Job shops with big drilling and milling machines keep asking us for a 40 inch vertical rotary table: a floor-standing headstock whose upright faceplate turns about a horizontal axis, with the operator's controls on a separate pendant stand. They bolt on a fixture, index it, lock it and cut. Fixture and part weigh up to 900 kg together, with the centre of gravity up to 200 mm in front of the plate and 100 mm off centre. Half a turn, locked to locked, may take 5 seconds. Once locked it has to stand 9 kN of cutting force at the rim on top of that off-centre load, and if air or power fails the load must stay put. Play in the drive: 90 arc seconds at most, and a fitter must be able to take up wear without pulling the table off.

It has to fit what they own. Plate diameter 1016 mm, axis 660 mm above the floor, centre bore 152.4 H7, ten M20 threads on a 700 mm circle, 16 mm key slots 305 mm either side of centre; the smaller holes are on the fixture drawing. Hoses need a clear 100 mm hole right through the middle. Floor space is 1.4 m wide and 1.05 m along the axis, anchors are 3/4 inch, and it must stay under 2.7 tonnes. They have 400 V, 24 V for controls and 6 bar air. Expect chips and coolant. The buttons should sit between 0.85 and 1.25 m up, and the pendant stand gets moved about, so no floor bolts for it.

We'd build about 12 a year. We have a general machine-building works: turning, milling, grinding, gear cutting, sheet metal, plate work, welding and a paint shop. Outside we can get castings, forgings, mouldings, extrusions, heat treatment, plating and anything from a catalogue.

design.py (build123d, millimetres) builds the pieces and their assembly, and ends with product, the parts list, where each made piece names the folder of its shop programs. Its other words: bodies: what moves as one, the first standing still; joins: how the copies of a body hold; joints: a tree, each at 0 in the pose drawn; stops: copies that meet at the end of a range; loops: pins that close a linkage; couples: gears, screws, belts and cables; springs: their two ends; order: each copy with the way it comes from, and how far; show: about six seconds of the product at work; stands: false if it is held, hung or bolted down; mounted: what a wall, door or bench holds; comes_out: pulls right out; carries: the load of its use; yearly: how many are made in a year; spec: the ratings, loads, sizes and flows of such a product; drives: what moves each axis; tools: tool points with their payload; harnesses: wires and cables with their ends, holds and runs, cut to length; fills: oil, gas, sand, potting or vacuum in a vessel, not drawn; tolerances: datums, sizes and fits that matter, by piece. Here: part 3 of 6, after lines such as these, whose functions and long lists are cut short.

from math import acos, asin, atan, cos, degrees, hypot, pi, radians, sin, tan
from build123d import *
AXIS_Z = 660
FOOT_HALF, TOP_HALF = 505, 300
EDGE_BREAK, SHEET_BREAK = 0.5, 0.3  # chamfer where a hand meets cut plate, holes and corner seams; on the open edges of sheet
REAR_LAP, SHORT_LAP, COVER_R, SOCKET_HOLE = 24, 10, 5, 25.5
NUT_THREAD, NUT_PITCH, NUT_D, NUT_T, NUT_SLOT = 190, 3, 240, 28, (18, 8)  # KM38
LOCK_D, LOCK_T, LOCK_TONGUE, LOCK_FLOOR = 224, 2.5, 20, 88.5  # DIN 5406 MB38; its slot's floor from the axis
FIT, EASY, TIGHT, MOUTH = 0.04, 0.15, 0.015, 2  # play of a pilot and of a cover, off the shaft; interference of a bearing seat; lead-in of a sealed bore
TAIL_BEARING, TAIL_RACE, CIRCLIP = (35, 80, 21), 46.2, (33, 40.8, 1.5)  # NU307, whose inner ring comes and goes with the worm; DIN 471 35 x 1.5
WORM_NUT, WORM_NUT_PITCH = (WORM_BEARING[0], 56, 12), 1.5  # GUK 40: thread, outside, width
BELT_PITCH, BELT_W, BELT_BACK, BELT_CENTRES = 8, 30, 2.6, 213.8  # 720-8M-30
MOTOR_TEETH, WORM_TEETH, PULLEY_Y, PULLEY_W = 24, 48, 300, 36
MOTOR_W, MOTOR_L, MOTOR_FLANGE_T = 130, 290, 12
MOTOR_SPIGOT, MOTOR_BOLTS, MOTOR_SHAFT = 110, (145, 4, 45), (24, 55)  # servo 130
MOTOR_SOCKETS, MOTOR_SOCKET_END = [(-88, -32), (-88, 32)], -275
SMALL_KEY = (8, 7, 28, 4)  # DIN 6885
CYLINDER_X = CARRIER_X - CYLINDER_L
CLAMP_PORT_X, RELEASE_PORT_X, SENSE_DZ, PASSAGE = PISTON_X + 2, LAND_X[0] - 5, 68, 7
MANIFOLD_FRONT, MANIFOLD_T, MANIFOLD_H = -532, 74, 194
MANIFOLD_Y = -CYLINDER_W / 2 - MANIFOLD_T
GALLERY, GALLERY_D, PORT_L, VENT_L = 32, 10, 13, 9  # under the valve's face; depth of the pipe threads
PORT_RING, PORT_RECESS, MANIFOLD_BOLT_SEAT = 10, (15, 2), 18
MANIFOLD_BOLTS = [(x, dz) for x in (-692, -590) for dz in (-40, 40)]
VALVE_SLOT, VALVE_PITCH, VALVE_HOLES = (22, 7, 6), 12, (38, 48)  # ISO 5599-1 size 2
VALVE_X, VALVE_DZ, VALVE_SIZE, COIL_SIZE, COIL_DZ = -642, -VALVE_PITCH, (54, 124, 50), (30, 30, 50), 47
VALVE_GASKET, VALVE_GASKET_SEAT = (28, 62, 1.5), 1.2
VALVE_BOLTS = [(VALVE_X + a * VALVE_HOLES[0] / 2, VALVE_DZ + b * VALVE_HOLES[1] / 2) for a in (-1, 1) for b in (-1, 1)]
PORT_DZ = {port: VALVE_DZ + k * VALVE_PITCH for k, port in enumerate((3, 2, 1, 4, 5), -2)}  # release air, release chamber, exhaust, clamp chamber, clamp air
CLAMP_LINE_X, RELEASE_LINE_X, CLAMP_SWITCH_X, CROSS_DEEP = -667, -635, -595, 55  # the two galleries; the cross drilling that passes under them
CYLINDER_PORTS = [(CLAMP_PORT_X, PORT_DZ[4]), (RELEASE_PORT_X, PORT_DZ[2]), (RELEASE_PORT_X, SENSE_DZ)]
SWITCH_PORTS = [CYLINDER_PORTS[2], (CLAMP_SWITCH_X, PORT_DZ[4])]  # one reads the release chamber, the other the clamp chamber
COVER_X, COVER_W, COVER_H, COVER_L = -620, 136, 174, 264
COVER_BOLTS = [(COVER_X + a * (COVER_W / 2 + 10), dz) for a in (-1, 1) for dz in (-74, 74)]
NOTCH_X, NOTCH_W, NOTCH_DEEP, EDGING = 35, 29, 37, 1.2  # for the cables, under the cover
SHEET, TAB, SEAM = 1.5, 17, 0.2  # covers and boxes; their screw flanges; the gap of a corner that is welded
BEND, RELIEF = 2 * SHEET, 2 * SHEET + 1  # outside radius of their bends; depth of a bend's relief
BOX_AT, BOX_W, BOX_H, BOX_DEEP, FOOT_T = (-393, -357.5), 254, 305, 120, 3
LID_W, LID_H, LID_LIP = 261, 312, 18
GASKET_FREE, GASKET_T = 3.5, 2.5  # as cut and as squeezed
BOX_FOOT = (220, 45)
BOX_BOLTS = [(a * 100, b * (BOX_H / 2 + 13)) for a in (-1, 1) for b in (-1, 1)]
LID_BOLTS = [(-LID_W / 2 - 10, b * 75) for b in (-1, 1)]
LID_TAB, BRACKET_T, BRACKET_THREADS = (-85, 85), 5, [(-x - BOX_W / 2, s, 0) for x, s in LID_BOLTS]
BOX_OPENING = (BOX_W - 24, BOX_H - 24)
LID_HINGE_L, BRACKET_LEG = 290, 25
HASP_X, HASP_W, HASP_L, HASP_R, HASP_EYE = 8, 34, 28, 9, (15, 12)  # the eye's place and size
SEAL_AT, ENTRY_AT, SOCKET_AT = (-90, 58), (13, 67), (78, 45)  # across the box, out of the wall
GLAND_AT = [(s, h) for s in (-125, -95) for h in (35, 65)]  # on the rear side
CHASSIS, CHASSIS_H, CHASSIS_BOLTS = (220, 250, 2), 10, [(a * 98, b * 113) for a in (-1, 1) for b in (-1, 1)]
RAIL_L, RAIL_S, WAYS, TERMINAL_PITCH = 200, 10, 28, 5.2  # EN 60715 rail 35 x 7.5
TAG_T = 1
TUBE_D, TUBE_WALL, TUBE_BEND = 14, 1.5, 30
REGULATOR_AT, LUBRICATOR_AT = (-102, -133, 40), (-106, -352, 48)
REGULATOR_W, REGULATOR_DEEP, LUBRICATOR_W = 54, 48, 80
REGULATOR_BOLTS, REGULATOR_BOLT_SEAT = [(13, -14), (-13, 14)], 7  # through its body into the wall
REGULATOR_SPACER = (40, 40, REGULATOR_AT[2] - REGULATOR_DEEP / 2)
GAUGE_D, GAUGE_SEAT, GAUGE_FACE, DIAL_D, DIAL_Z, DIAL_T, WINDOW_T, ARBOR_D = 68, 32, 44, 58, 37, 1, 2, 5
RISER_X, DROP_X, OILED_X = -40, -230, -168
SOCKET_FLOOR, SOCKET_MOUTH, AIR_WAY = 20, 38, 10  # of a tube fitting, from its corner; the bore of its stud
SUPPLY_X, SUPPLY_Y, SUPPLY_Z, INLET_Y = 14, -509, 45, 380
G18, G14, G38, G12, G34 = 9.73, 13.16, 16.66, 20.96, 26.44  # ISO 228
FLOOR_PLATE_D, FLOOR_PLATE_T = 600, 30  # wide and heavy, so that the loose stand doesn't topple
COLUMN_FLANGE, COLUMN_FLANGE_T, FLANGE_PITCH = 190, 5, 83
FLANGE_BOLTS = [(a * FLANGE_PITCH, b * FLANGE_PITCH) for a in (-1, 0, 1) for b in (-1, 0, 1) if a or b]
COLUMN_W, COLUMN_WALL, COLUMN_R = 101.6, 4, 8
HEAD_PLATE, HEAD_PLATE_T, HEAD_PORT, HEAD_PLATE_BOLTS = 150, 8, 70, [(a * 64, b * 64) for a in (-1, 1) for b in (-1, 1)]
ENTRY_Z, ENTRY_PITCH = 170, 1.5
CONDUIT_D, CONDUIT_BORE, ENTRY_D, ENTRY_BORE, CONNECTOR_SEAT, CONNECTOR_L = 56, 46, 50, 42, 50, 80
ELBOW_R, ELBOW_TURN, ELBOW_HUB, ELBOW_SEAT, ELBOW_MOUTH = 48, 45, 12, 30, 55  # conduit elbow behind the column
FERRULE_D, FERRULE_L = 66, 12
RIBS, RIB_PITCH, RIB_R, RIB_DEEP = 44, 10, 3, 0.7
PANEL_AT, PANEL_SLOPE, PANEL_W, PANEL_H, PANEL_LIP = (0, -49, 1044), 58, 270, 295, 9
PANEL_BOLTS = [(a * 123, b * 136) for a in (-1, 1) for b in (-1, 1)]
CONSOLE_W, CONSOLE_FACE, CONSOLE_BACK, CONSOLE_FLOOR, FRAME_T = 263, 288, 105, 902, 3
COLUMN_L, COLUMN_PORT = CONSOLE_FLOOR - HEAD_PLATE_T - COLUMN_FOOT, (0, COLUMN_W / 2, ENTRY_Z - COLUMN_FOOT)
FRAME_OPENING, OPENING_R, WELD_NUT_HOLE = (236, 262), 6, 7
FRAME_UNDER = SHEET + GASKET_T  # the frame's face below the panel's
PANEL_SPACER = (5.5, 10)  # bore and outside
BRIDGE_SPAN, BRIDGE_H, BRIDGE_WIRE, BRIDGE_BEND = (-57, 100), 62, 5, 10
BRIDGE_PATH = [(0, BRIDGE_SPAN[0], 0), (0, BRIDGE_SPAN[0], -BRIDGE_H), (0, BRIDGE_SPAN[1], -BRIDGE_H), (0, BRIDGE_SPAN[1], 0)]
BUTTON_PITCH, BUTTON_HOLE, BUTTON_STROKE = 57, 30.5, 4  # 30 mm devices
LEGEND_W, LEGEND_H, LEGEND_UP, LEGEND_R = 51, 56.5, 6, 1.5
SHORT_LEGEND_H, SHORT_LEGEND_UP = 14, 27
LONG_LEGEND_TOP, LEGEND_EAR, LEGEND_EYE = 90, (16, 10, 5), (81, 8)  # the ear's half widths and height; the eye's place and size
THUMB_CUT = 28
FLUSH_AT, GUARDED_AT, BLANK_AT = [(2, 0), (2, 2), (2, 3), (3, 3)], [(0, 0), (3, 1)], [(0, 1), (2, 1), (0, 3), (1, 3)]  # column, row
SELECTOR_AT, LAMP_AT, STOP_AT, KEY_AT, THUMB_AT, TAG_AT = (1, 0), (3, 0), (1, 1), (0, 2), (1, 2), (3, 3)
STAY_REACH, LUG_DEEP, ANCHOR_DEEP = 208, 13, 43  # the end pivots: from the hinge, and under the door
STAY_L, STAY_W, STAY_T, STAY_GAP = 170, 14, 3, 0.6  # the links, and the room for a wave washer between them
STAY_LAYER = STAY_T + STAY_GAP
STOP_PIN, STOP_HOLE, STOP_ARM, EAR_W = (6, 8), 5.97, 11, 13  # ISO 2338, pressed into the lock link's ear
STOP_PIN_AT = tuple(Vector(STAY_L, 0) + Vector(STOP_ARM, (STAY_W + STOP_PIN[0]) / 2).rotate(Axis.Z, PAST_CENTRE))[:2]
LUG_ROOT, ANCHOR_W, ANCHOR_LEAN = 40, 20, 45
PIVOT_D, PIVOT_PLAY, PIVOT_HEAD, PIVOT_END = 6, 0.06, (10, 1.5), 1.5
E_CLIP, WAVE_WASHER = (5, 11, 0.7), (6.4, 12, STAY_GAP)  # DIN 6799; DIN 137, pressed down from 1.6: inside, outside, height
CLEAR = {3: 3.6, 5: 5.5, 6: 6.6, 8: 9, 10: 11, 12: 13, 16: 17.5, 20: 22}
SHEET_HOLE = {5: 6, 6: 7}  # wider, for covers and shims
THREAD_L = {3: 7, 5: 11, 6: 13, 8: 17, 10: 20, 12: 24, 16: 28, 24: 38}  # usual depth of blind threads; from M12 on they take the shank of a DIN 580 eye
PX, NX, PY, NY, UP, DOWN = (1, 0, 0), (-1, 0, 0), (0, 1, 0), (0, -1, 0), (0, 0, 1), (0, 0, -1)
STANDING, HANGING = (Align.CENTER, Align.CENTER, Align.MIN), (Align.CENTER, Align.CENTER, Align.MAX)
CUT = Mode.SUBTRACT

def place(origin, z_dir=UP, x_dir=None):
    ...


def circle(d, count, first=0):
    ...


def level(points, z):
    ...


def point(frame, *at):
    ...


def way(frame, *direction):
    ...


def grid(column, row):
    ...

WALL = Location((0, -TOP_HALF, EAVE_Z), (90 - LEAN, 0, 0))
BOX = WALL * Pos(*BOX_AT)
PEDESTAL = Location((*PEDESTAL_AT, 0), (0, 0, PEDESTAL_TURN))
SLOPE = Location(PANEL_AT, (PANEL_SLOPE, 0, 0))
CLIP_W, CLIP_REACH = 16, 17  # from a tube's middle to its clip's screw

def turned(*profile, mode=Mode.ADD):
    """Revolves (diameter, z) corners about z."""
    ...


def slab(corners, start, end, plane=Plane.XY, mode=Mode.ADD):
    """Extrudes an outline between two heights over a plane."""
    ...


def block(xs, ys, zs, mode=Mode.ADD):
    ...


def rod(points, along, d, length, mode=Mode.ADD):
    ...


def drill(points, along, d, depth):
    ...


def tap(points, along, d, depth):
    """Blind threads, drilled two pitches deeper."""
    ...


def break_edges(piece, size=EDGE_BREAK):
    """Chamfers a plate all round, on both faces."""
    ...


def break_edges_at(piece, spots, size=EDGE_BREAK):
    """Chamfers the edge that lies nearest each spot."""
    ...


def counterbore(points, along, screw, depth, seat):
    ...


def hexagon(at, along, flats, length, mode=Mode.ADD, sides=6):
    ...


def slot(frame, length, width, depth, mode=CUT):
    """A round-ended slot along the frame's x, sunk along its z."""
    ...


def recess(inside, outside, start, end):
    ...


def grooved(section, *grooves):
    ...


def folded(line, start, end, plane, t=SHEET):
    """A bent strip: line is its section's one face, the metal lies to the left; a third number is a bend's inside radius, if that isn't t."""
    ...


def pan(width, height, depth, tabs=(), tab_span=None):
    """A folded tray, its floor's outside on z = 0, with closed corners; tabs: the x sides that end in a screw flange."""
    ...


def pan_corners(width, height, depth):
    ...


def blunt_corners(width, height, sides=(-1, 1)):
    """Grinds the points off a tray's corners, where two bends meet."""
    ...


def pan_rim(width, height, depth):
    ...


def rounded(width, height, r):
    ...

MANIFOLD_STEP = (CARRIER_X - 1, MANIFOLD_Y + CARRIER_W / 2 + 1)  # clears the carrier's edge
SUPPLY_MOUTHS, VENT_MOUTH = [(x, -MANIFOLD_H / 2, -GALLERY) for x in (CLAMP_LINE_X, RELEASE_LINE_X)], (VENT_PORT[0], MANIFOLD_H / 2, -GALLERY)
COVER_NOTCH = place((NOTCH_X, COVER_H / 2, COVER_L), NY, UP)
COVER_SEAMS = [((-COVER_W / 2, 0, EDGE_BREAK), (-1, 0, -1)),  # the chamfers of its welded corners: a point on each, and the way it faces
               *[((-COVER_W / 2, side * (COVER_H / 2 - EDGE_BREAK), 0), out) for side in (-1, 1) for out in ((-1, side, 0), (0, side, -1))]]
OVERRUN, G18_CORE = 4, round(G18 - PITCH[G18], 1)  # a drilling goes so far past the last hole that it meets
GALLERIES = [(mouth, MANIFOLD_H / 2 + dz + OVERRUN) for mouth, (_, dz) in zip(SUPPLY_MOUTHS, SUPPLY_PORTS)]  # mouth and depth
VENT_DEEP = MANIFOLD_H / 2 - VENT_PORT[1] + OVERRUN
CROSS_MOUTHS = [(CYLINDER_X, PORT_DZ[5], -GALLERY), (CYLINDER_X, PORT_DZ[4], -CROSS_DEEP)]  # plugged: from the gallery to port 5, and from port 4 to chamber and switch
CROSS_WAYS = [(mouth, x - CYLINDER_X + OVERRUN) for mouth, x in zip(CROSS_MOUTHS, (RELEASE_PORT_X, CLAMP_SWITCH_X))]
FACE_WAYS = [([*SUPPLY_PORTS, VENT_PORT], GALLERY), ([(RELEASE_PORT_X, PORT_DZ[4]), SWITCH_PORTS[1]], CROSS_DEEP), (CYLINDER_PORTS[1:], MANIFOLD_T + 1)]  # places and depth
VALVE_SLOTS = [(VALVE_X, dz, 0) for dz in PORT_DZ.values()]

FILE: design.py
def make_valve_manifold():  # x as the machine's, z = 0 the valve's face
    height = (-MANIFOLD_H / 2, MANIFOLD_H / 2)
    with BuildPart() as piece:
        block((CYLINDER_X, MANIFOLD_FRONT), height, (-MANIFOLD_T, 0))
        block((MANIFOLD_STEP[0], MANIFOLD_FRONT), height, (-MANIFOLD_T, MANIFOLD_STEP[1]), CUT)
        for at in VALVE_SLOTS:  # ISO 5599-1 size 2 base
            slot(place(at, DOWN), *VALVE_SLOT)
        for places, depth in FACE_WAYS:
            drill(level(places, 0), DOWN, PASSAGE, depth)
        drill(level(CYLINDER_PORTS[:1], -MANIFOLD_T), UP, PASSAGE, MANIFOLD_T - CROSS_DEEP)
        drill(level(CYLINDER_PORTS, -MANIFOLD_T), UP, *PORT_RECESS)
        tap(SUPPLY_MOUTHS, PY, G38, PORT_L)
        for mouth, depth in GALLERIES:
            drill([mouth], PY, GALLERY_D, depth)
        tap(CROSS_MOUTHS, PX, G18, VENT_L)
        for mouth, depth in CROSS_WAYS:
            drill([mouth], PX, G18_CORE, depth)
        tap([VENT_MOUTH], NY, G18, VENT_L)
        drill([VENT_MOUTH], NY, G18_CORE, VENT_DEEP)
        tap(level(SWITCH_PORTS, 0), DOWN, G14, PORT_L)
        counterbore(level(MANIFOLD_BOLTS, 0), DOWN, 8, MANIFOLD_T, MANIFOLD_BOLT_SEAT)
        tap(level(VALVE_BOLTS, 0), DOWN, 6, THREAD_L[6])
        tap(level(COVER_BOLTS, 0), DOWN, 5, THREAD_L[5])
    return piece.part


def folded_valve_cover():  # end, top, bottom and a screw flange are folded off its front side
    x, y = COVER_W / 2, COVER_H / 2
    with BuildPart() as piece:
        folded([(-x, 0), (x, 0), (x, COVER_L - SHEET), (x + TAB, COVER_L - SHEET)], BEND - y, y - BEND, Plane.XZ)
        folded([(-x, -y), (x, -y), (x, y), (-x, y)], BEND, COVER_L - BEND, Plane.XY)
        block((-x, x - RELIEF), (-y, y), (0, SHEET))
        for side in (-1, 1):
            block((-x, x - RELIEF), (side * y, side * (y - SHEET)), (SHEET + SEAM, COVER_L))
        drill([(at - COVER_X, dz, COVER_L) for at, dz in COVER_BOLTS if at > COVER_X], DOWN, SHEET_HOLE[5], SHEET)
        slot(COVER_NOTCH, 2 * NOTCH_DEEP, NOTCH_W, SHEET)
    return piece.part


def make_valve_cover():
    vees = [(0, side * COVER_H / 2, z) for side in (-1, 1) for z in (SHEET, SHEET + SEAM)]  # both lips of the end's seams
    with BuildPart() as piece:
        add(folded_valve_cover())
        break_edges_at(piece, [(COVER_W / 2 + TAB, 0, COVER_L - SHEET)] + vees, SHEET_BREAK)
        for at, out in COVER_SEAMS:
            split(bisect_by=Plane(at, z_dir=out), keep=Keep.BOTTOM)
        blunt_corners(COVER_W, COVER_H, (1,))
    return piece.part


def make_valve_cover_side():
    x, y = -COVER_W / 2, COVER_H / 2 - SHEET
    with BuildPart() as piece:
        folded([(x - TAB, COVER_L - SHEET), (x, COVER_L - SHEET), (x, SHEET)], -y, y, Plane.XZ)
        drill([(at - COVER_X, dz, COVER_L) for at, dz in COVER_BOLTS if at < COVER_X], DOWN, SHEET_HOLE[5], SHEET)
    return piece.part


def tube(corners):
    with BuildLine() as path:
        FilletPolyline(*corners, radius=TUBE_BEND)
    with BuildSketch(Plane(corners[0], z_dir=Vector(corners[1]) - Vector(corners[0]))) as section:
        Circle(TUBE_D / 2)
        Circle(TUBE_D / 2 - TUBE_WALL, mode=CUT)
    sweep(section.sketch, path.wire())


def up_to_manifold(x, z):
    """The last corners of a line that rises behind the housing into its elbow."""
    return [(x, -400, z), (x, -400, ELBOW_Z), (x, MANIFOLD_Y + GALLERY - SOCKET_FLOOR, ELBOW_Z)]


REG_S, REG_H = REGULATOR_AT[1:]
LUB_S, LUB_H = LUBRICATOR_AT[1:]
SHORT_STEM = LUBRICATOR_AT[0] - LUBRICATOR_W / 2 - OILED_X
ELBOW_Z = AXIS_Z - MANIFOLD_H / 2 - SHORT_STEM
OILED_Z, DRY_Z, RUN_Y = 226, 192, -596
SUPPLY_PATH = [point(WALL, RISER_X, LUB_S - SOCKET_FLOOR, LUB_H), point(WALL, RISER_X, -440, LUB_H), (SUPPLY_X, SUPPLY_Y, 400), (SUPPLY_X, SUPPLY_Y, SUPPLY_Z), (SUPPLY_X, INLET_Y, SUPPLY_Z)]
RISER_PATH = [point(WALL, RISER_X, s, h) for s, h in ((LUB_S + SOCKET_FLOOR, LUB_H), (-285, LUB_H), (-245, REG_H), (REG_S - SOCKET_FLOOR, REG_H))]
CLAMP_PATH = [point(WALL, DROP_X, REG_S - SOCKET_FLOOR, REG_H), point(WALL, DROP_X, -210, REG_H), point(WALL, DROP_X, -530, 22), (DROP_X, -FOOT_HALF - 20, DRY_Z), (-302, RUN_Y, DRY_Z), (-515, RUN_Y, DRY_Z), *up_to_manifold(CLAMP_LINE_X, DRY_Z)]
RELEASE_PATH = [point(WALL, OILED_X, LUB_S - SOCKET_FLOOR, LUB_H), point(WALL, OILED_X, -420, LUB_H), point(WALL, -150, -560, 16), (-150, RUN_Y + 6, OILED_Z), (-505, RUN_Y + 6, OILED_Z), *up_to_manifold(RELEASE_LINE_X, OILED_Z)]


def make_supply_tube():
    with BuildPart() as piece:
        tube(SUPPLY_PATH)
    return piece.part


def make_riser_tube():
    with BuildPart() as piece:
        tube(RISER_PATH)
    return piece.part


def make_clamp_air_tube():
    with BuildPart() as piece:
        tube(CLAMP_PATH)
    return piece.part


def make_release_air_tube():
    with BuildPart() as piece:
        tube(RELEASE_PATH)
    return piece.part


def make_regulator_spacer():  # stands the regulator off the wall
    with BuildPart() as piece:
        Box(*REGULATOR_SPACER, align=STANDING)
        drill(level(REGULATOR_BOLTS, 0), UP, CLEAR[6], REGULATOR_SPACER[2])
    return piece.part


def make_tube_clip():
    r = TUBE_D / 2
    with BuildPart() as piece:
        folded([(-r, SUPPLY_X + r), (r, SUPPLY_X + r, r), (r, 0), (CLIP_REACH + CLIP_W / 2, 0)], -CLIP_W / 2, CLIP_W / 2, Plane.XZ)
        drill([(CLIP_REACH, 0, 0)], UP, CLEAR[5], SHEET)
    return piece.part


# ================================================================ junction box
def folded_junction_box():
    with BuildPart() as piece:
        pan(BOX_W, BOX_H, BOX_DEEP)
        drill([(SEAL_AT[0], BOX_H / 2, SEAL_AT[1] - FOOT_T)], NY, BUTTON_HOLE, SHEET)
        drill([(ENTRY_AT[0], -BOX_H / 2, ENTRY_AT[1] - FOOT_T)], PY, ENTRY_D + 0.5, SHEET)
        drill([(SOCKET_AT[0], -BOX_H / 2, SOCKET_AT[1] - FOOT_T)], PY, SOCKET_HOLE, SHEET)
        drill([(-BOX_W / 2, s, h - FOOT_T) for s, h in GLAND_AT], PX, 16.5, SHEET)
        drill(level(CHASSIS_BOLTS, 0), UP, STANDOFF_D, SHEET)
    return piece.part


def make_junction_box():
    vees = pan_corners(BOX_W, BOX_H - 2 * SHEET, BOX_DEEP) + pan_corners(BOX_W, BOX_H - 2 * (SHEET + SEAM), BOX_DEEP)  # both lips of its seams
    with BuildPart() as piece:
        add(folded_junction_box())
        break_edges_at(piece, pan_corners(BOX_W, BOX_H, BOX_DEEP) + vees, SHEET_BREAK)
        blunt_corners(BOX_W, BOX_H)
    return piece.part


def make_box_foot():
    with BuildPart() as piece:
        slab(rounded(*BOX_FOOT, 5), 0, FOOT_T)
        drill([(x, s - BOX_H / 2, 0) for x, s in BOX_BOLTS if s > 0], UP, 7.5, FOOT_T)
    return piece.part


def make_box_rim():  # welded into the box's mouth; the gasket seats on it
    with BuildPart() as piece:
        Box(BOX_W - 2 * SHEET, BOX_H - 2 * SHEET, FRAME_T, align=HANGING)
        slab(rounded(*BOX_OPENING, OPENING_R), -FRAME_T, 0, mode=CUT)
    return piece.part


def make_lid_bracket():  # rolled angle
    with BuildPart() as piece:
        block((0, BRACKET_LEG), LID_TAB, (0, BRACKET_T))
        block((0, BRACKET_T), LID_TAB, (0, BRACKET_LEG))
        drill(BRACKET_THREADS, UP, 5, BRACKET_T)
    return piece.part


def make_hasp_lug():
    with BuildPart() as piece:
        slab([(-HASP_W / 2, 0), (HASP_W / 2, 0), (HASP_W / 2, -HASP_L, HASP_R), (-HASP_W / 2, -HASP_L, HASP_R)], 0, FOOT_T)
        drill([(0, -HASP_EYE[0], 0)], UP, HASP_EYE[1], FOOT_T)
    return piece.part


def folded_box_lid():
    with BuildPart() as piece:
        pan(LID_W, LID_H, LID_LIP, (-1,), LID_TAB)
        drill(level(LID_BOLTS, LID_LIP), DOWN, SHEET_HOLE[5], SHEET)
    return piece.part


def make_box_lid():
    screwed_side = [(-LID_W / 2, side * (LID_H / 2 - TAB), LID_LIP) for side in (-1, 1)] + [(-LID_W / 2 - TAB, 0, LID_LIP - SHEET)]
    with BuildPart() as piece:
        add(folded_box_lid())
        break_edges_at(piece, screwed_side + pan_rim(LID_W, LID_H, LID_LIP)[1:] + pan_corners(LID_W, LID_H, LID_LIP), SHEET_BREAK)
        blunt_corners(LID_W, LID_H)
    return piece.part


def make_lid_gasket():
    with BuildPart() as piece:
        Box(BOX_W, BOX_H, GASKET_FREE, align=HANGING)
        slab(rounded(*BOX_OPENING, OPENING_R), -GASKET_FREE, 0, mode=CUT)
    return piece.part


RAIL_BOLTS = [(side * (RAIL_L / 2 - 9), 0) for side in (-1, 1)]
RAIL_NUTS, STANDOFF_D, CLINCH_HOLE = [(x, RAIL_S) for x, _ in RAIL_BOLTS], 7.1, 6.4


def make_terminal_plate():
    with BuildPart() as piece:
        slab(rounded(*CHASSIS[:2], 5), 0, CHASSIS[2])
        drill(level(CHASSIS_BOLTS, 0), UP, SHEET_HOLE[5], CHASSIS[2])
        drill(level(RAIL_NUTS, 0), UP, CLINCH_HOLE, CHASSIS[2])
    return piece.part


# ================================================================ pedestal and console
def make_floor_plate():
    with BuildPart() as piece:
        Cylinder(FLOOR_PLATE_D / 2, FLOOR_PLATE_T, align=STANDING)
        break_edges(piece)
        tap(level(FLANGE_BOLTS, FLOOR_PLATE_T), DOWN, 6, THREAD_L[6])
    return piece.part


def make_column_flange():
    with BuildPart() as piece:
        slab(rounded(COLUMN_FLANGE, COLUMN_FLANGE, 5), 0, COLUMN_FLANGE_T)
        drill(level(FLANGE_BOLTS, 0), UP, SHEET_HOLE[6], COLUMN_FLANGE_T)
    return piece.part


def make_column():
    bore = COLUMN_W - 2 * COLUMN_WALL
    with BuildPart() as piece:
        slab(rounded(COLUMN_W, COLUMN_W, COLUMN_R), 0, COLUMN_L)
        slab(rounded(bore, bore, COLUMN_R - COLUMN_WALL), 0, COLUMN_L, mode=CUT)
        drill([COLUMN_PORT], NY, ENTRY_D, COLUMN_WALL)  # M50x1.5
    return piece.part


def make_column_head():
    with BuildPart() as piece:
        slab(rounded(HEAD_PLATE, HEAD_PLATE, 5), -HEAD_PLATE_T, 0)
        Hole(HEAD_PORT / 2)
        drill(level(HEAD_PLATE_BOLTS, 0), DOWN, 6, HEAD_PLATE_T)
    return piece.part


def console_outline(inset, *radius):
    """The console from the side, so far inside its skin: chin, floor, back and roof."""
    under, floor = -FRAME_UNDER - FRAME_T, CONSOLE_FLOOR + inset
    low, high = point(SLOPE, 0, inset - CONSOLE_FACE / 2, under)[1:], point(SLOPE, 0, CONSOLE_FACE / 2, under)[1:]
    chin = low[0] + (low[1] - floor) * tan(radians(PANEL_SLOPE))
    return [low, (chin, floor, *radius), (CONSOLE_BACK - inset, floor, *radius), (CONSOLE_BACK - inset, high[1] - inset, *radius), (high[0], high[1] - inset)]


def folded_console_shell():
    with BuildPart() as piece:
        folded(console_outline(0), -CONSOLE_W / 2, CONSOLE_W / 2, Plane.YZ)
        drill([(0, 0, CONSOLE_FLOOR)], UP, HEAD_PORT, SHEET)
        drill(level(HEAD_PLATE_BOLTS, CONSOLE_FLOOR), UP, SHEET_HOLE[6], SHEET)
    return piece.part


def make_console_shell():
    with BuildPart() as piece:
        add(folded_console_shell())
        outside = piece.faces().filter_by(lambda face: face.area > 2 * SHEET * CONSOLE_W and face.normal_at().dot(face.center() - Vector(PANEL_AT)) > 0).filter_by(Axis.X, reverse=True)
        seams = outside.edges().group_by(Axis.X)
        chamfer(seams[0] + seams[-1], EDGE_BREAK)  # the welded corners with its sides
    return piece.part


def make_console_side():
    *corners, (front, top) = console_outline(SHEET, SHEET)
    with BuildPart() as piece:
        slab(corners + [(front - SHEET / tan(radians(PANEL_SLOPE)), top)], -SHEET / 2, SHEET / 2)
    return piece.part


def make_console_frame():
    with BuildPart() as piece:
        Box(CONSOLE_W, CONSOLE_FACE, FRAME_T, align=HANGING)
        slab(rounded(*FRAME_OPENING, OPENING_R), -FRAME_T, 0, mode=CUT)
        drill(level(PANEL_BOLTS, 0), DOWN, WELD_NUT_HOLE, FRAME_T)
    return piece.part


def folded_button_panel():  # its face on z = 0, y down the slope
    thumb = grid(*THUMB_AT)
    with BuildPart() as piece:
        pan(PANEL_W, PANEL_H, PANEL_LIP)
        drill([(grid(*at)[0], -grid(*at)[1], 0) for at in (*FLUSH_AT, *GUARDED_AT, *BLANK_AT, SELECTOR_AT, LAMP_AT, STOP_AT, KEY_AT)], UP, BUTTON_HOLE, SHEET)
        with Locations((thumb[0], -thumb[1])):
            Box(THUMB_CUT, THUMB_CUT, SHEET, align=STANDING, mode=CUT)
        drill(level(PANEL_BOLTS, 0), UP, SHEET_HOLE[5], SHEET)
    return piece.part


def make_button_panel():
    with BuildPart() as piece:
        add(folded_button_panel())
        break_edges_at(piece, pan_rim(PANEL_W, PANEL_H, PANEL_LIP) + pan_corners(PANEL_W, PANEL_H, PANEL_LIP), SHEET_BREAK)
        blunt_corners(PANEL_W, PANEL_H)
    return piece.part


def make_wire_bridge():  # the button wires are tied to it
    with BuildPart() as piece:
        with BuildLine():
            FilletPolyline(*BRIDGE_PATH, radius=BRIDGE_BEND)
        with BuildSketch(Plane(BRIDGE_PATH[0])):
            Circle(BRIDGE_WIRE / 2)
        sweep()
    return piece.part


def make_panel_gasket():
    with BuildPart() as piece:
        Box(CONSOLE_W, CONSOLE_FACE, GASKET_FREE, align=HANGING)
        slab(rounded(*FRAME_OPENING, OPENING_R), -GASKET_FREE, 0, mode=CUT)
        drill(level(PANEL_BOLTS, 0), DOWN, 0.96 * PANEL_SPACER[1], GASKET_FREE)  # tight round the spacers
    return piece.part


PANEL_SPACER_SECTION = recess(*PANEL_SPACER, 0, GASKET_T)


def make_panel_spacer():  # the screw clamps through it, and it sets the gasket's squeeze
    with BuildPart() as piece:
        turned(*PANEL_SPACER_SECTION)
    return piece.part

def make_legend_plate():
    with BuildPart() as piece:
        slab([(x, y + LEGEND_UP, r) for x, y, r in rounded(LEGEND_W, LEGEND_H, LEGEND_R)], 0, TAG_T)
        Hole(BUTTON_HOLE / 2)
    return piece.part


def make_long_legend_plate():
    root, tip, high = LEGEND_EAR
    right = [(LEGEND_W / 2, LEGEND_UP - LEGEND_H / 2, LEGEND_R), (LEGEND_W / 2, LONG_LEGEND_TOP, LEGEND_R), (root, LONG_LEGEND_TOP), (tip, LONG_LEGEND_TOP + high)]
    with BuildPart() as piece:
        slab(right + [(-x, *rest) for x, *rest in right[::-1]], 0, TAG_T)
        Hole(BUTTON_HOLE / 2)
        drill([(0, LEGEND_EYE[0], 0)], UP, LEGEND_EYE[1], TAG_T)
    return piece.part


def make_short_legend_plate():
    with BuildPart() as piece:
        slab(rounded(LEGEND_W, SHORT_LEGEND_H, LEGEND_R), 0, TAG_T)
    return piece.part


# ================================================================ folding stays
STAY_EYES = [(0, 0), (STAY_L, 0)]
PIVOT_FIT, PIVOT_GRIP, CLIP_GROOVE_W = PIVOT_D - PIVOT_PLAY, STAY_LAYER + STAY_T, E_CLIP[2] + 0.05
PIVOT_L = PIVOT_GRIP + CLIP_GROOVE_W + PIVOT_END
PIVOT_SECTION = [(0, -PIVOT_L), (PIVOT_FIT - 1, -PIVOT_L), (PIVOT_FIT, 0.5 - PIVOT_L), (PIVOT_FIT, 0), (PIVOT_HEAD[0], 0), PIVOT_HEAD, (0, PIVOT_HEAD[1])]
PIVOT_GROOVE = recess(E_CLIP[0], PIVOT_D, -PIVOT_GRIP - CLIP_GROOVE_W, -PIVOT_GRIP)  # DIN 6799


def make_stay_link():
    with BuildPart() as piece:
        slot(Pos(STAY_L / 2, 0), STAY_L + STAY_W, STAY_W, STAY_T, Mode.ADD)
        drill(level(STAY_EYES, 0), UP, PIVOT_D, STAY_T)
    return piece.part


def make_stay_lock_link():  # the pin in its ear meets the other link just past centre
    with BuildPart() as piece:
        slot(Pos(STAY_L / 2, 0), STAY_L + STAY_W, STAY_W, STAY_T, Mode.ADD)
        with BuildSketch():
            SlotCenterPoint((Vector(STAY_L, 0) + STOP_PIN_AT) / 2, STOP_PIN_AT, EAR_W)
        extrude(amount=STAY_T)
        drill(level(STAY_EYES, 0), UP, PIVOT_D, STAY_T)
        drill([(*STOP_PIN_AT, 0)], UP, STOP_HOLE, STAY_T)
    return piece.part


def make_stay_lug():  # welded inside the door
    half = STAY_W / 2
    with BuildPart() as piece:
        slab([(-half, -half, half), (half, -half, half), (LUG_ROOT / 2, LUG_DEEP - STAY_T), (LUG_ROOT / 2, LUG_DEEP), (-LUG_ROOT / 2, LUG_DEEP), (-LUG_ROOT / 2, LUG_DEEP - STAY_T)], 0, STAY_T)
        Hole(PIVOT_D / 2)
    return piece.part


def make_stay_anchor():  # welded to the opening's edge, in line with the open stay
    rise = ANCHOR_DEEP - GASKET_T
    with BuildPart() as piece:
        slot(Rot(0, 0, ANCHOR_LEAN) * Pos(rise, 0), 2 * rise + ANCHOR_W, ANCHOR_W, STAY_T, Mode.ADD)
        split(bisect_by=Plane.XZ.offset(-rise))
        Hole(PIVOT_D / 2)
    return piece.part


def make_stay_pin():
    with BuildPart() as piece:
        grooved(PIVOT_SECTION, PIVOT_GROOVE)
    return piece.part


# ================================================================ bought parts
def make_cap_screw(d, length):  # ISO 4762
    head, key = {6: (10, 5), 8: (13, 6), 10: (16, 8), 12: (18, 10), 16: (24, 14), 20: (30, 17)}[d]
    with BuildPart() as piece:
        turned((0, -length), (d - 1.2, -length), (d, 0.6 - length), (d, 0), (head, 0), (head, 0.9 * d), (0.88 * head, d), (0, d))
        hexagon((0, 0, d), DOWN, key, 0.55 * d, CUT)
    return piece.part


def make_button_screw(d, length):  # ISO 7380
    head, key, high = {3: (5.7, 2, 1.65), 5: (9.5, 3, 2.75), 6: (10.5, 4, 3.3)}[d]
    with BuildPart() as piece:
        turned((0, -length), (d - 1.2, -length), (d, 0.6 - length), (d, 0), (head, 0), (head, 0.15 * high), (0.9 * head, 0.4 * high), (0.5 * head, high), (0, high))
        hexagon((0, 0, high), DOWN, key, 0.6 * high, CUT)
    return piece.part


def make_hexagon_screw(length):  # ISO 4017 M8
    with BuildPart() as piece:
        hexagon((0, 0, 0), UP, 13, 5.3)
        turned((0, 0), (12.8, 0), (15.6, 1), (15.6, 4.3), (12.8, 5.3), (0, 5.3), mode=Mode.INTERSECT)
        turned((0, -length), (6.8, -length), (8, 0.6 - length), (8, 0), (0, 0))
    return piece.part


def make_set_screw(d, length):  # ISO 4026
    with BuildPart() as piece:
        Cylinder(d / 2, length, align=HANGING)
        hexagon((0, 0, 0), DOWN, d / 2, 0.4 * length, CUT)
    return piece.part


def make_nut(d, flats, height):
    with BuildPart() as piece:
        hexagon((0, 0, 0), UP, flats, height)
        turned((d, 0), (flats - 0.2, 0), (1.2 * flats, 0.22 * height), (1.2 * flats, 0.78 * height), (flats - 0.2, height), (d, height), mode=Mode.INTERSECT)
    return piece.part


def make_clinch_nut():  # M5
    with BuildPart() as piece:
        turned((5, -0.9), (CLINCH_HOLE, -0.9), (CLINCH_HOLE, 0), (8.7, 0), (8.7, 2), (5, 2))
    return piece.part


def make_weld_nut():  # DIN 929 M5
    with BuildPart() as piece:
        hexagon((0, 0, 0), UP, 10, 4)
        rod([(0, 0, 0)], DOWN, WELD_NUT_HOLE - 0.1, 0.7)
        Hole(2.5)
    return piece.part


def make_e_clip():  # DIN 6799
    with BuildPart() as piece:
        turned(*recess(*E_CLIP[:2], 0, E_CLIP[2]))
        block((0, E_CLIP[1]), (-1.5, 1.5), (0, E_CLIP[2]), CUT)
    return piece.part


def make_circlip():  # DIN 471; its eyes are left off
    with BuildPart() as piece:
        turned(*recess(*CIRCLIP[:2], 0, CIRCLIP[2]))
        block((0, CIRCLIP[1]), (-2, 2), (0, CIRCLIP[2]), CUT)
    return piece.part


def make_ring(bore, outside, height):
    """Washers, ferrules, standoffs and pipe."""
    with BuildPart() as piece:
        turned((bore, 0), (outside, 0), (outside, height), (bore, height))
    return piece.part


def make_lip_seal(bore, outside, width):  # DIN 3760 A; its back on z = 0, its lip toward the oil
    section = ((1, 0), (1, 1), (0.75, 1), (0.75, 0.3), (0.4, 0.3), (0.35, 0.85), (0.1, 0.85), (0, 0.7), (0, 0.5), (0.15, 0))
    with BuildPart() as piece:
        turned(*[(bore + across * (outside - bore), along * width) for across, along in section])
    return piece.part


def make_dowel(d, length):  # ISO 2338
    with BuildPart() as piece:
        Cylinder(d / 2, length, align=STANDING)
        chamfer(piece.edges().filter_by(GeomType.CIRCLE), d / 10)
    return piece.part


def make_o_ring(bore, cord):
    with BuildPart() as piece:
        Torus((bore + cord) / 2, cord / 2)
    return piece.part


def make_key(width, height, length, _):  # DIN 6885 A
    with BuildPart() as piece:
        slot(Location(), length, width, height, Mode.ADD)
    return piece.part


def raceway(bore, outside, width, cup):
    """Diameters of a tapered bearing's cup raceway at its wide and narrow end."""
    return outside - 0.18 * (outside - bore), outside - 0.45 * (outside - bore)


def make_bearing_cone(bore, outside, width, cup, cone=None):  # back face on z = 0; its rollers and cage are one cone
    wide, narrow = raceway(bore, outside, width, cup)
    rib, cone = bore + 0.4 * (outside - bore), cone or width
    with BuildPart() as piece:
        turned((bore, 0), (rib, 0), (rib, 2), (wide - 0.1, width - cup), (narrow - 0.1, width - 2), (bore + 0.3 * (outside - bore), width - 2), (bore + 0.3 * (outside - bore), cone), (bore, cone))
    return piece.part


def make_bearing_cup(bore, outside, width, cup):
    wide, narrow = raceway(bore, outside, width, cup)
    with BuildPart() as piece:
        turned((wide, width - cup), (outside, width - cup), (outside, width), (narrow, width), (narrow, width - 2))
    return piece.part


def make_roller_ring():  # the outer ring of NU307; its rollers and cage are one ring with it
    _, outside, width = TAIL_BEARING
    rib, rollers, edge = 66, TAIL_RACE + 0.04, 3
    with BuildPart() as piece:
        turned((rib, 0), (outside, 0), (outside, width), (rib, width), (rib, width - edge), (rollers, width - edge, 1), (rollers, edge, 1), (rib, edge))
    return piece.part


def make_spindle_nut():  # KM38
    with BuildPart() as piece:
        turned((NUT_THREAD, 0), (NUT_D - 16, 0), (NUT_D, 5), (NUT_D, NUT_T), (NUT_THREAD, NUT_T))
        with PolarLocations(NUT_D / 2, 4):
            Box(2 * NUT_SLOT[1], NUT_SLOT[0], NUT_T, align=STANDING, mode=CUT)
    return piece.part


def make_worm_nut():  # GUK 40
    bore, outside, width = WORM_NUT
    with BuildPart() as piece:
        turned((bore, 0), (outside - 4, 0), (outside, 1), (outside, width - 3), (outside - 6, width - 3), (outside - 6, width, 2), (bore, width))
        with PolarLocations(outside / 2, 4):
            Box(5, 6, width, align=STANDING, mode=CUT)
    return piece.part


def make_lock_washer():  # MB38; its tongue lies in the spindle, one tab is bent into the nut
    tab, bent = NUT_SLOT[0] - 2, NUT_D / 2 - NUT_SLOT[1] + 0.5
    with BuildPart() as piece:
        Cylinder(LOCK_D / 2, LOCK_T, align=HANGING)
        with PolarLocations(LOCK_D / 2, 18, 360 / 19, 360 * 18 / 19):
            Box(32, tab, LOCK_T, align=HANGING)
        Hole(NUT_THREAD / 2 + 0.25)
        block((-LOCK_TONGUE / 2, LOCK_TONGUE / 2), (-LOCK_FLOOR - 0.5, -NUT_THREAD / 2 - 1), (-LOCK_T, 0))
        slab([(bent - 5, 0), (bent, 0), (bent, 14), (bent + LOCK_T, 14), (bent + LOCK_T, -LOCK_T, LOCK_T), (bent - 5, -LOCK_T)], -tab / 2, tab / 2, Plane.XZ)
    return piece.part


def make_plug(d, length, flats, head, dome=0):
    """Drain plug, sight glass, breather, silencer and grease nipples: thread, hexagon and a round end."""
    with BuildPart() as piece:
        Cylinder(d / 2, length, align=HANGING)
        hexagon((0, 0, 0), UP, flats, head)
        if dome:
            rod([(0, 0, head)], UP, 0.8 * flats, dome)
            fillet(piece.edges().sort_by(Axis.Z)[-1], min(dome, flats) / 4)
    return piece.part


def make_collar_plug(d, length, collar, high, key):  # DIN 908, with a seal under its collar
    with BuildPart() as piece:
        turned((0, -length), (d, -length), (d, 0), (collar, 0), (collar, high - 0.5), (collar - 1, high), (0, high))
        hexagon((0, 0, high), DOWN, key, high + 2, CUT)
    return piece.part


def make_weld_stud(d, length):  # ISO 13918 PT
    with BuildPart() as piece:
        Cylinder(d / 2, length, align=STANDING)
    return piece.part


def make_servo_motor_case():
    with BuildPart() as piece:
        slab(rounded(MOTOR_W, MOTOR_W, 10), -MOTOR_FLANGE_T, 0)
        hexagon((0, 0, 0), DOWN, MOTOR_W - 2, MOTOR_L, sides=8)
        rod([(0, 0, 0)], UP, MOTOR_SPIGOT - FIT, 6)
        for x, y in MOTOR_SOCKETS:
            block((x - 14, 0), (y - 12, y + 12), (MOTOR_SOCKET_END + 20, MOTOR_SOCKET_END + 48))
        rod(level(MOTOR_SOCKETS, MOTOR_SOCKET_END), UP, 23, 20)
        drill(level(circle(*MOTOR_BOLTS), 0), DOWN, 9, MOTOR_FLANGE_T)
        drill([(0, 0, 6)], DOWN, MOTOR_SHAFT[0] + 0.1, 66)
        drill([(0, 0, -40)], DOWN, 70.2, 150)
    return piece.part


MOTOR_KEY_Z = MOTOR_SHAFT[1] - SMALL_KEY[2] / 2 - 3


def make_servo_motor_shaft():
    with BuildPart() as piece:
        turned((0, MOTOR_SHAFT[1]), (MOTOR_SHAFT[0], MOTOR_SHAFT[1]), (MOTOR_SHAFT[0], -40.1), (70, -40.1), (70, -189.9), (0, -189.9))
        slot(place((0, MOTOR_SHAFT[0] / 2 - SMALL_KEY[3], MOTOR_KEY_Z), PY, UP), SMALL_KEY[2], SMALL_KEY[0], SMALL_KEY[1])
    return piece.part


def pulley_d(teeth):  # HTD 8M
    return BELT_PITCH * teeth / pi - 1.37


SET_SCREW_Z = 10


def make_pulley(teeth, bore, hub=0):
    with BuildPart() as piece:
        with BuildSketch():
            Circle(pulley_d(teeth) / 2)
            with PolarLocations(pulley_d(teeth) / 2 - 0.8, teeth):
                Circle(2.6, mode=CUT)
        extrude(amount=PULLEY_W)
        if hub:
            rod([(0, 0, 0)], DOWN, 45, hub)
            rod([(0, 0, 0), (0, 0, PULLEY_W - 2)], UP, pulley_d(teeth) + 7, 2)
        drill([(0, 0, -hub)], UP, bore, hub + PULLEY_W)
        block((-SMALL_KEY[0] / 2, SMALL_KEY[0] / 2), (0, bore / 2 + 3.3), (-hub, PULLEY_W), CUT)
        drill([(0, 0, SET_SCREW_Z)], PY, 6, pulley_d(teeth))
    return piece.part


def make_toothed_belt():  # about the worm's axis, y down; its teeth are left off
    slant = asin((pulley_d(WORM_TEETH) - pulley_d(MOTOR_TEETH)) / 2 / BELT_CENTRES)
    with BuildPart() as piece:
        with BuildSketch():
            for grow, mode in ((BELT_BACK, Mode.ADD), (0, CUT)):
                big, small = pulley_d(WORM_TEETH) / 2 + grow, pulley_d(MOTOR_TEETH) / 2 + grow
                (ax, ay), (bx, by) = (big * cos(slant), big * sin(slant)), (small * cos(slant), BELT_CENTRES + small * sin(slant))
                with BuildLine():
                    ThreePointArc((-ax, ay), (0, -big), (ax, ay))
                    Line((ax, ay), (bx, by))
                    ThreePointArc((bx, by), (0, BELT_CENTRES + small), (-bx, by))
                    Line((-bx, by), (-ax, ay))
                make_face(mode=mode)
        extrude(amount=BELT_W)
    return piece.part


def make_fitting(stem, sockets=(UP,)):
    """Cutting-ring elbow or tee: tube sockets along z, a G3/8 stud along x whose shoulder lies at stem."""
    with BuildPart() as piece:
        Box(19, 19, 19)
        fillet(piece.edges(), 4)
        rod([(0, 0, 0)], PX, G38, stem + 10)
        hexagon((stem, 0, 0), NX, 22, 6)
        if stem > 60:
            hexagon((24, 0, 0), PX, 22, 16)
        for along in sockets:
            rod([(0, 0, 0)], along, 18, SOCKET_MOUTH)
            hexagon((0, 0, along[2] * (SOCKET_FLOOR + 2)), along, 22, 14)
        for along in sockets:
            drill([(0, 0, along[2] * SOCKET_FLOOR)], along, TUBE_D, SOCKET_MOUTH)
            drill([(0, 0, -6 * along[2])], along, TUBE_D - 2 * TUBE_WALL, SOCKET_MOUTH)
        drill([(0, 0, 0)], PX, AIR_WAY, stem + 10)
    return piece.part


def air_ports(width):
    for side in (-1, 1):
        drill([(side * width / 2, 0, 0)], (-side, 0, 0), G38, 13)
    drill([(-width / 2, 0, 0)], PX, AIR_WAY, width)


def make_filter_regulator():
    half = REGULATOR_W / 2
    with BuildPart() as piece:
        Box(REGULATOR_W, 42, REGULATOR_DEEP)
        chamfer(piece.edges().filter_by(Axis.Y), 7)
        rod([(0, 21, 0)], PY, 36, 12)
        rod([(0, 31, 0)], PY, 42, 9)
        rod([(0, -21, 0)], NY, 52, 12)
        rod([(0, -33, 0)], NY, 58, 6)
        rod([(0, -39, 0)], NY, 46, 22)
        hexagon((0, -61, 0), NY, 40, 28, sides=16)
        rod([(0, 0, 0)], UP, 24, GAUGE_SEAT)
        air_ports(2 * half)
        drill([(0, 0, GAUGE_SEAT)], DOWN, G14, 13)
        drill([(0, 0, 0)], UP, 4, GAUGE_SEAT)
        counterbore(level(REGULATOR_BOLTS, REGULATOR_DEEP / 2), DOWN, 6, REGULATOR_DEEP, REGULATOR_BOLT_SEAT)
    return piece.part


def make_pressure_gauge():
    back, case = 12, GAUGE_D - 5
    with BuildPart() as piece:
        turned((0, -10), (G14, -10), (G14, back), (case, back, 3), (case, GAUGE_FACE - 9), (GAUGE_D, GAUGE_FACE - 8), (GAUGE_D, GAUGE_FACE, 3), (DIAL_D, GAUGE_FACE), (DIAL_D, DIAL_Z), (0, DIAL_Z))
        hexagon((0, 0, 0), UP, 17, 10)
        rod([(0, 0, 2 * back)], PY, 6, case / 2 + 5)  # filler plug
        rod([(0, 0, DIAL_Z)], UP, ARBOR_D, DIAL_T + 2)
        slab([(-16, -16), (8, 5), (5, 8)], DIAL_Z + DIAL_T + 0.5, DIAL_Z + DIAL_T + 1.5)  # pointer
    return piece.part


def make_gauge_dial():
    with BuildPart() as piece:
        Cylinder(DIAL_D / 2, DIAL_T, align=HANGING)
        Hole(ARBOR_D / 2 + 0.5)
        with PolarLocations(DIAL_D / 2 - 5, 11, -45, 270, endpoint=True):
            Box(5, 0.8, 0.6, mode=CUT)
    return piece.part


def make_gauge_window():
    with BuildPart() as piece:
        Cylinder(DIAL_D / 2, WINDOW_T, align=HANGING)
    return piece.part


def make_lubricator_head():
    with BuildPart() as piece:
        block((-LUBRICATOR_W / 2, LUBRICATOR_W / 2), (-46, 22), (-38, 38))
        chamfer(piece.edges().filter_by(Axis.Y), 17)
        chamfer(piece.faces().sort_by(Axis.Y)[-1].edges(), 2)
        with BuildSketch(Plane.XZ.offset(14)) as seam:  # between the body and the ring that holds the bowl
            Rectangle(LUBRICATOR_W + 2, 78)
            with BuildSketch(mode=CUT) as neck:
                Rectangle(LUBRICATOR_W - 2, 74)
                chamfer(neck.vertices(), 16.5)
        extrude(seam.sketch, 1, mode=CUT)
        hexagon((-22, 22, 12), PY, 12, 5)  # filler
        air_ports(LUBRICATOR_W)
        drill([(0, -46, 0)], PY, 62, 10)
        drill([(0, 22, 0)], NY, 16, 6)
    return piece.part


def make_lubricator_bowl():
    with BuildPart() as piece:
        Cylinder(31, 112, align=STANDING)
        fillet(piece.edges().sort_by(Axis.Z)[-1], 14)
        with Locations((0, 0, 56)), PolarLocations(31, 8):  # windows of the guard
            Box(4, 10, 72, mode=CUT)
        rod([(0, 0, 112)], UP, 12, 10)
    return piece.part


def make_sight_dome():
    with BuildPart() as piece:
        turned((0, -6), (16, -6), (16, 0), (24, 0), (22, 14), (27, 14), (27, 21), (20, 26), (0, 26))
    return piece.part


BALL_D, BALL_Z = 19, 24


def make_inlet_valve_body():
    with BuildPart() as piece:
        block((-13, 13), (-13, 13), (0, 56))
        hexagon((0, 0, 0), DOWN, 22, SOCKET_MOUTH - SOCKET_FLOOR)
        drill([(0, 0, 0)], DOWN, TUBE_D, SOCKET_MOUTH)
        drill([(0, 0, 0)], UP, 10, 56)
        drill([(0, 0, 56)], DOWN, G38, 13)  # G3/8 port
        drill([(0, 0, BALL_Z)], PX, 8.04, 13)
        with Locations((0, 0, BALL_Z)):
            Sphere(BALL_D / 2 + 0.02, rotation=(0, 0, 180), mode=CUT)
    return piece.part


def make_inlet_valve_handle():  # with its stem and ball
    with BuildPart() as piece:
        with Locations((0, 0, BALL_Z)):
            Sphere(BALL_D / 2, rotation=(0, 0, 180))
        rod([(0, 0, BALL_Z)], PX, 8, 21)
        drill([(0, 0, 0)], UP, 10, 56)
        slot(place((19, 0, 0), PX, UP), 66, 16, 4, Mode.ADD)
    return piece.part


def make_solenoid_valve():  # ISO 5599-1 size 2; at rest clamp air passes from 5 to 4, and the release chamber vents from 2 to 1
    with BuildPart() as piece:
        Box(*VALVE_SIZE, align=STANDING)
        with Locations((0, COIL_DZ, VALVE_SIZE[2])):
            Box(*COIL_SIZE, align=STANDING)
        drill([(x - VALVE_X, dz - VALVE_DZ, 0) for x, dz in VALVE_BOLTS], UP, CLEAR[6], VALVE_SIZE[2])
        slab(rounded(*VALVE_GASKET[:2], 5), 0, VALVE_GASKET_SEAT, mode=CUT)
        for dz in PORT_DZ.values():
            slot(Pos(0, dz - VALVE_DZ), *VALVE_SLOT[:2], 32)
        drill([(0, PORT_DZ[port] - VALVE_DZ, 22) for port in (2, 4)], PY, 14, VALVE_PITCH)
    return piece.part


def make_valve_gasket():
    with BuildPart() as piece:
        slab(rounded(*VALVE_GASKET[:2], 5), 0, VALVE_GASKET[2])
        for dz in PORT_DZ.values():
            slot(Pos(0, dz - VALVE_DZ), *VALVE_SLOT)
    return piece.part


def make_pressure_switch():
    return make_plug(G14, 10, 27, 22, 30)


def make_home_switch():
    with BuildPart() as piece:
        Cylinder(9, 60, align=STANDING)
    return piece.part


def make_cable_gland():  # M16
    with BuildPart() as piece:
        turned((0, -8), (16, -8), (16, 0), (15.2, 0), (15.2, 5.5), (21.2, 5.5), (21.2, 19), (15.2, 25), (0, 25))
        hexagon((0, 0, 0), UP, 19, 3.5)
        Hole(3)
    return piece.part


def make_edge_grommet():
    with BuildPart() as piece:
        slot(Pos(0, 0, -EDGING), 2 * NOTCH_DEEP + 6, NOTCH_W + 6, SHEET + 2 * EDGING, Mode.ADD)
        slot(Location(), 2 * NOTCH_DEEP + 8, NOTCH_W + 8, SHEET)
        slot(Location(), 2 * NOTCH_DEEP, NOTCH_W, SHEET, Mode.ADD)
        slot(Pos(0, 0, -EDGING), 2 * (NOTCH_DEEP - EDGING), NOTCH_W - 2 * EDGING, SHEET + 2 * EDGING)
        split(bisect_by=Plane.YZ.offset(-0.5), keep=Keep.BOTTOM)
    return piece.part


def make_column_grommet():
    with BuildPart() as piece:
        grooved([(*corner, 1) for corner in recess(HEAD_PORT - 6, HEAD_PORT + 6, -HEAD_PLATE_T - 2, SHEET + 2)], recess(HEAD_PORT, HEAD_PORT + 8, -HEAD_PLATE_T, SHEET))
    return piece.part


def make_socket(d):  # M23 or M27 receptacle on an M25x1.5 neck
    with BuildPart() as piece:
        turned((0, -14), (25, -14), (25, 0), (d, 0), (d, 24), (d - 4, 24), (d - 4, 10), (0, 10))
        hexagon((0, 0, 0), UP, 30, 6)
    return piece.part


BACK_SHELL_L, BACK_SHELL_THREAD, SOCKET_NUT_T = 48, 8, 4


def make_back_shell(cable):  # screwed on a socket's neck: it covers the contacts, and grips the cable and its screen
    with BuildPart() as piece:
        turned((0, 0), (29, 0), (29, 30), (21, 34), (21, BACK_SHELL_L), (0, BACK_SHELL_L))
        hexagon((0, 0, 36), UP, 24, 10)
        drill([(0, 0, 0)], UP, 25, BACK_SHELL_THREAD)
        drill([(0, 0, 0)], UP, 23, 28)
        Hole(cable / 2)
    return piece.part


def make_conduit_connector():
    with BuildPart() as piece:
        turned((0, -12), (ENTRY_D, -12), (ENTRY_D, 0), (CONDUIT_D + 3, 0), (CONDUIT_D + 3, CONNECTOR_L), (0, CONNECTOR_L))
        hexagon((0, 0, 0), UP, CONDUIT_D + 6, 12, sides=8)
        hexagon((0, 0, CONNECTOR_SEAT), UP, CONDUIT_D + 7, 22, sides=8)
        drill([(0, 0, CONNECTOR_SEAT)], UP, CONDUIT_D, CONNECTOR_L)
        Hole(ENTRY_BORE / 2)
    return piece.part


def along_elbow(angle):
    return Location((ELBOW_R * (1 - cos(radians(angle))), 0, ELBOW_HUB + ELBOW_R * sin(radians(angle))), (0, angle, 0))


def make_conduit_elbow():
    end = along_elbow(ELBOW_TURN)
    with BuildPart() as piece:
        with BuildSketch(Plane.XY.offset(ELBOW_HUB)):
            Circle(ENTRY_D / 2)
            Circle(ENTRY_BORE / 2, mode=CUT)
        revolve(axis=Axis((ELBOW_R, 0, ELBOW_HUB), PY), revolution_arc=ELBOW_TURN)
        rod([(0, 0, 0)], DOWN, ENTRY_D, 8)
        hexagon((0, 0, 0), UP, CONDUIT_D + 6, ELBOW_HUB, sides=8)
        drill([(0, 0, ELBOW_HUB)], DOWN, ENTRY_BORE, ELBOW_HUB + 8)
        rod([point(end, 0, 0, 0)], way(end, *UP), CONDUIT_D + 3, ELBOW_MOUTH)
        drill([point(end, 0, 0, 0)], way(end, *UP), ENTRY_BORE, ELBOW_SEAT)
        drill([point(end, 0, 0, ELBOW_SEAT)], way(end, *UP), CONDUIT_D, ELBOW_MOUTH)
    return piece.part


BOX_ENTRY = BOX * place((ENTRY_AT[0], -BOX_H / 2, ENTRY_AT[1]), NY)
COLUMN_ELBOW = PEDESTAL * place((0, COLUMN_W / 2, ENTRY_Z), PY)
COLUMN_ENTRY = COLUMN_ELBOW * along_elbow(ELBOW_TURN)
CONDUIT_FALL = [(-372, -692, 140)]
CONDUIT_LOOP = [(-430, -905), (-613, -1068), (-945, -1183), (-1354, -1111), (-1560, -820)]
CONDUIT_RISE = [(-277, 525, 50), (30, 335, 105)]  # behind the pedestal
CONDUIT_PATH = [point(BOX_ENTRY, 0, 0, CONNECTOR_L + 5), *CONDUIT_FALL, *level(CONDUIT_LOOP, CONDUIT_D / 2 + 0.5), *(point(PEDESTAL, *p) for p in CONDUIT_RISE), point(COLUMN_ENTRY, 0, 0, ELBOW_MOUTH + FERRULE_L + 2)]


def conduit_line():
    """The conduit's centre line from the box to the column: two tangent arcs from spot to spot."""
    spots = [Vector(p) for p in CONDUIT_PATH]
    inner = [(b - a).normalized() * (c - b).length + (c - b).normalized() * (b - a).length for a, b, c in zip(spots, spots[1:], spots[2:])]
    inner = [Vector(t.X, t.Y, t.Z if spot.Z > CONDUIT_D else 0).normalized() for t, spot in zip(inner, spots[1:])]  # level on the floor
    headings = [Vector(way(BOX_ENTRY, *UP)), *inner, Vector(way(COLUMN_ENTRY, *DOWN))]
    with BuildLine() as line:
        Line(point(BOX_ENTRY, 0, 0, CONNECTOR_SEAT), spots[0])
        for a, b, out, into in zip(spots, spots[1:], headings, headings[1:]):
            along, turn = (b - a).dot(out + into), 2 - 2 * out.dot(into)
            reach = ((along**2 + turn * (b - a).length ** 2) ** 0.5 - along) / turn
            first = TangentArc(a, (a + b + (out - into) * reach) / 2, tangent=out)
            TangentArc(first @ 1, b, tangent=first % 1)
        Line(spots[-1], point(COLUMN_ENTRY, 0, 0, ELBOW_SEAT))
    return line.wire()


def make_flexible_conduit():  # the core's ribs show through the jacket where it hangs
    path = conduit_line()
    with BuildPart() as piece:
        with BuildSketch(Plane(BOX_ENTRY * Pos(0, 0, CONNECTOR_SEAT))):
            Circle(CONDUIT_D / 2)
            Circle(CONDUIT_BORE / 2, mode=CUT)
        sweep(path=path)
        with Locations(*[path ^ ((CONNECTOR_L - CONNECTOR_SEAT + RIB_PITCH * (k + 1)) / path.length) for k in range(RIBS)]):
            Torus(CONDUIT_D / 2 + RIB_R - RIB_DEEP, RIB_R, mode=CUT)
    return piece.part


def knuckles(length, count, first):
    step = length / count
    return [(k * step - length / 2 + 0.2, (k + 1) * step - length / 2 - 0.2) for k in range(first, count, 2)]
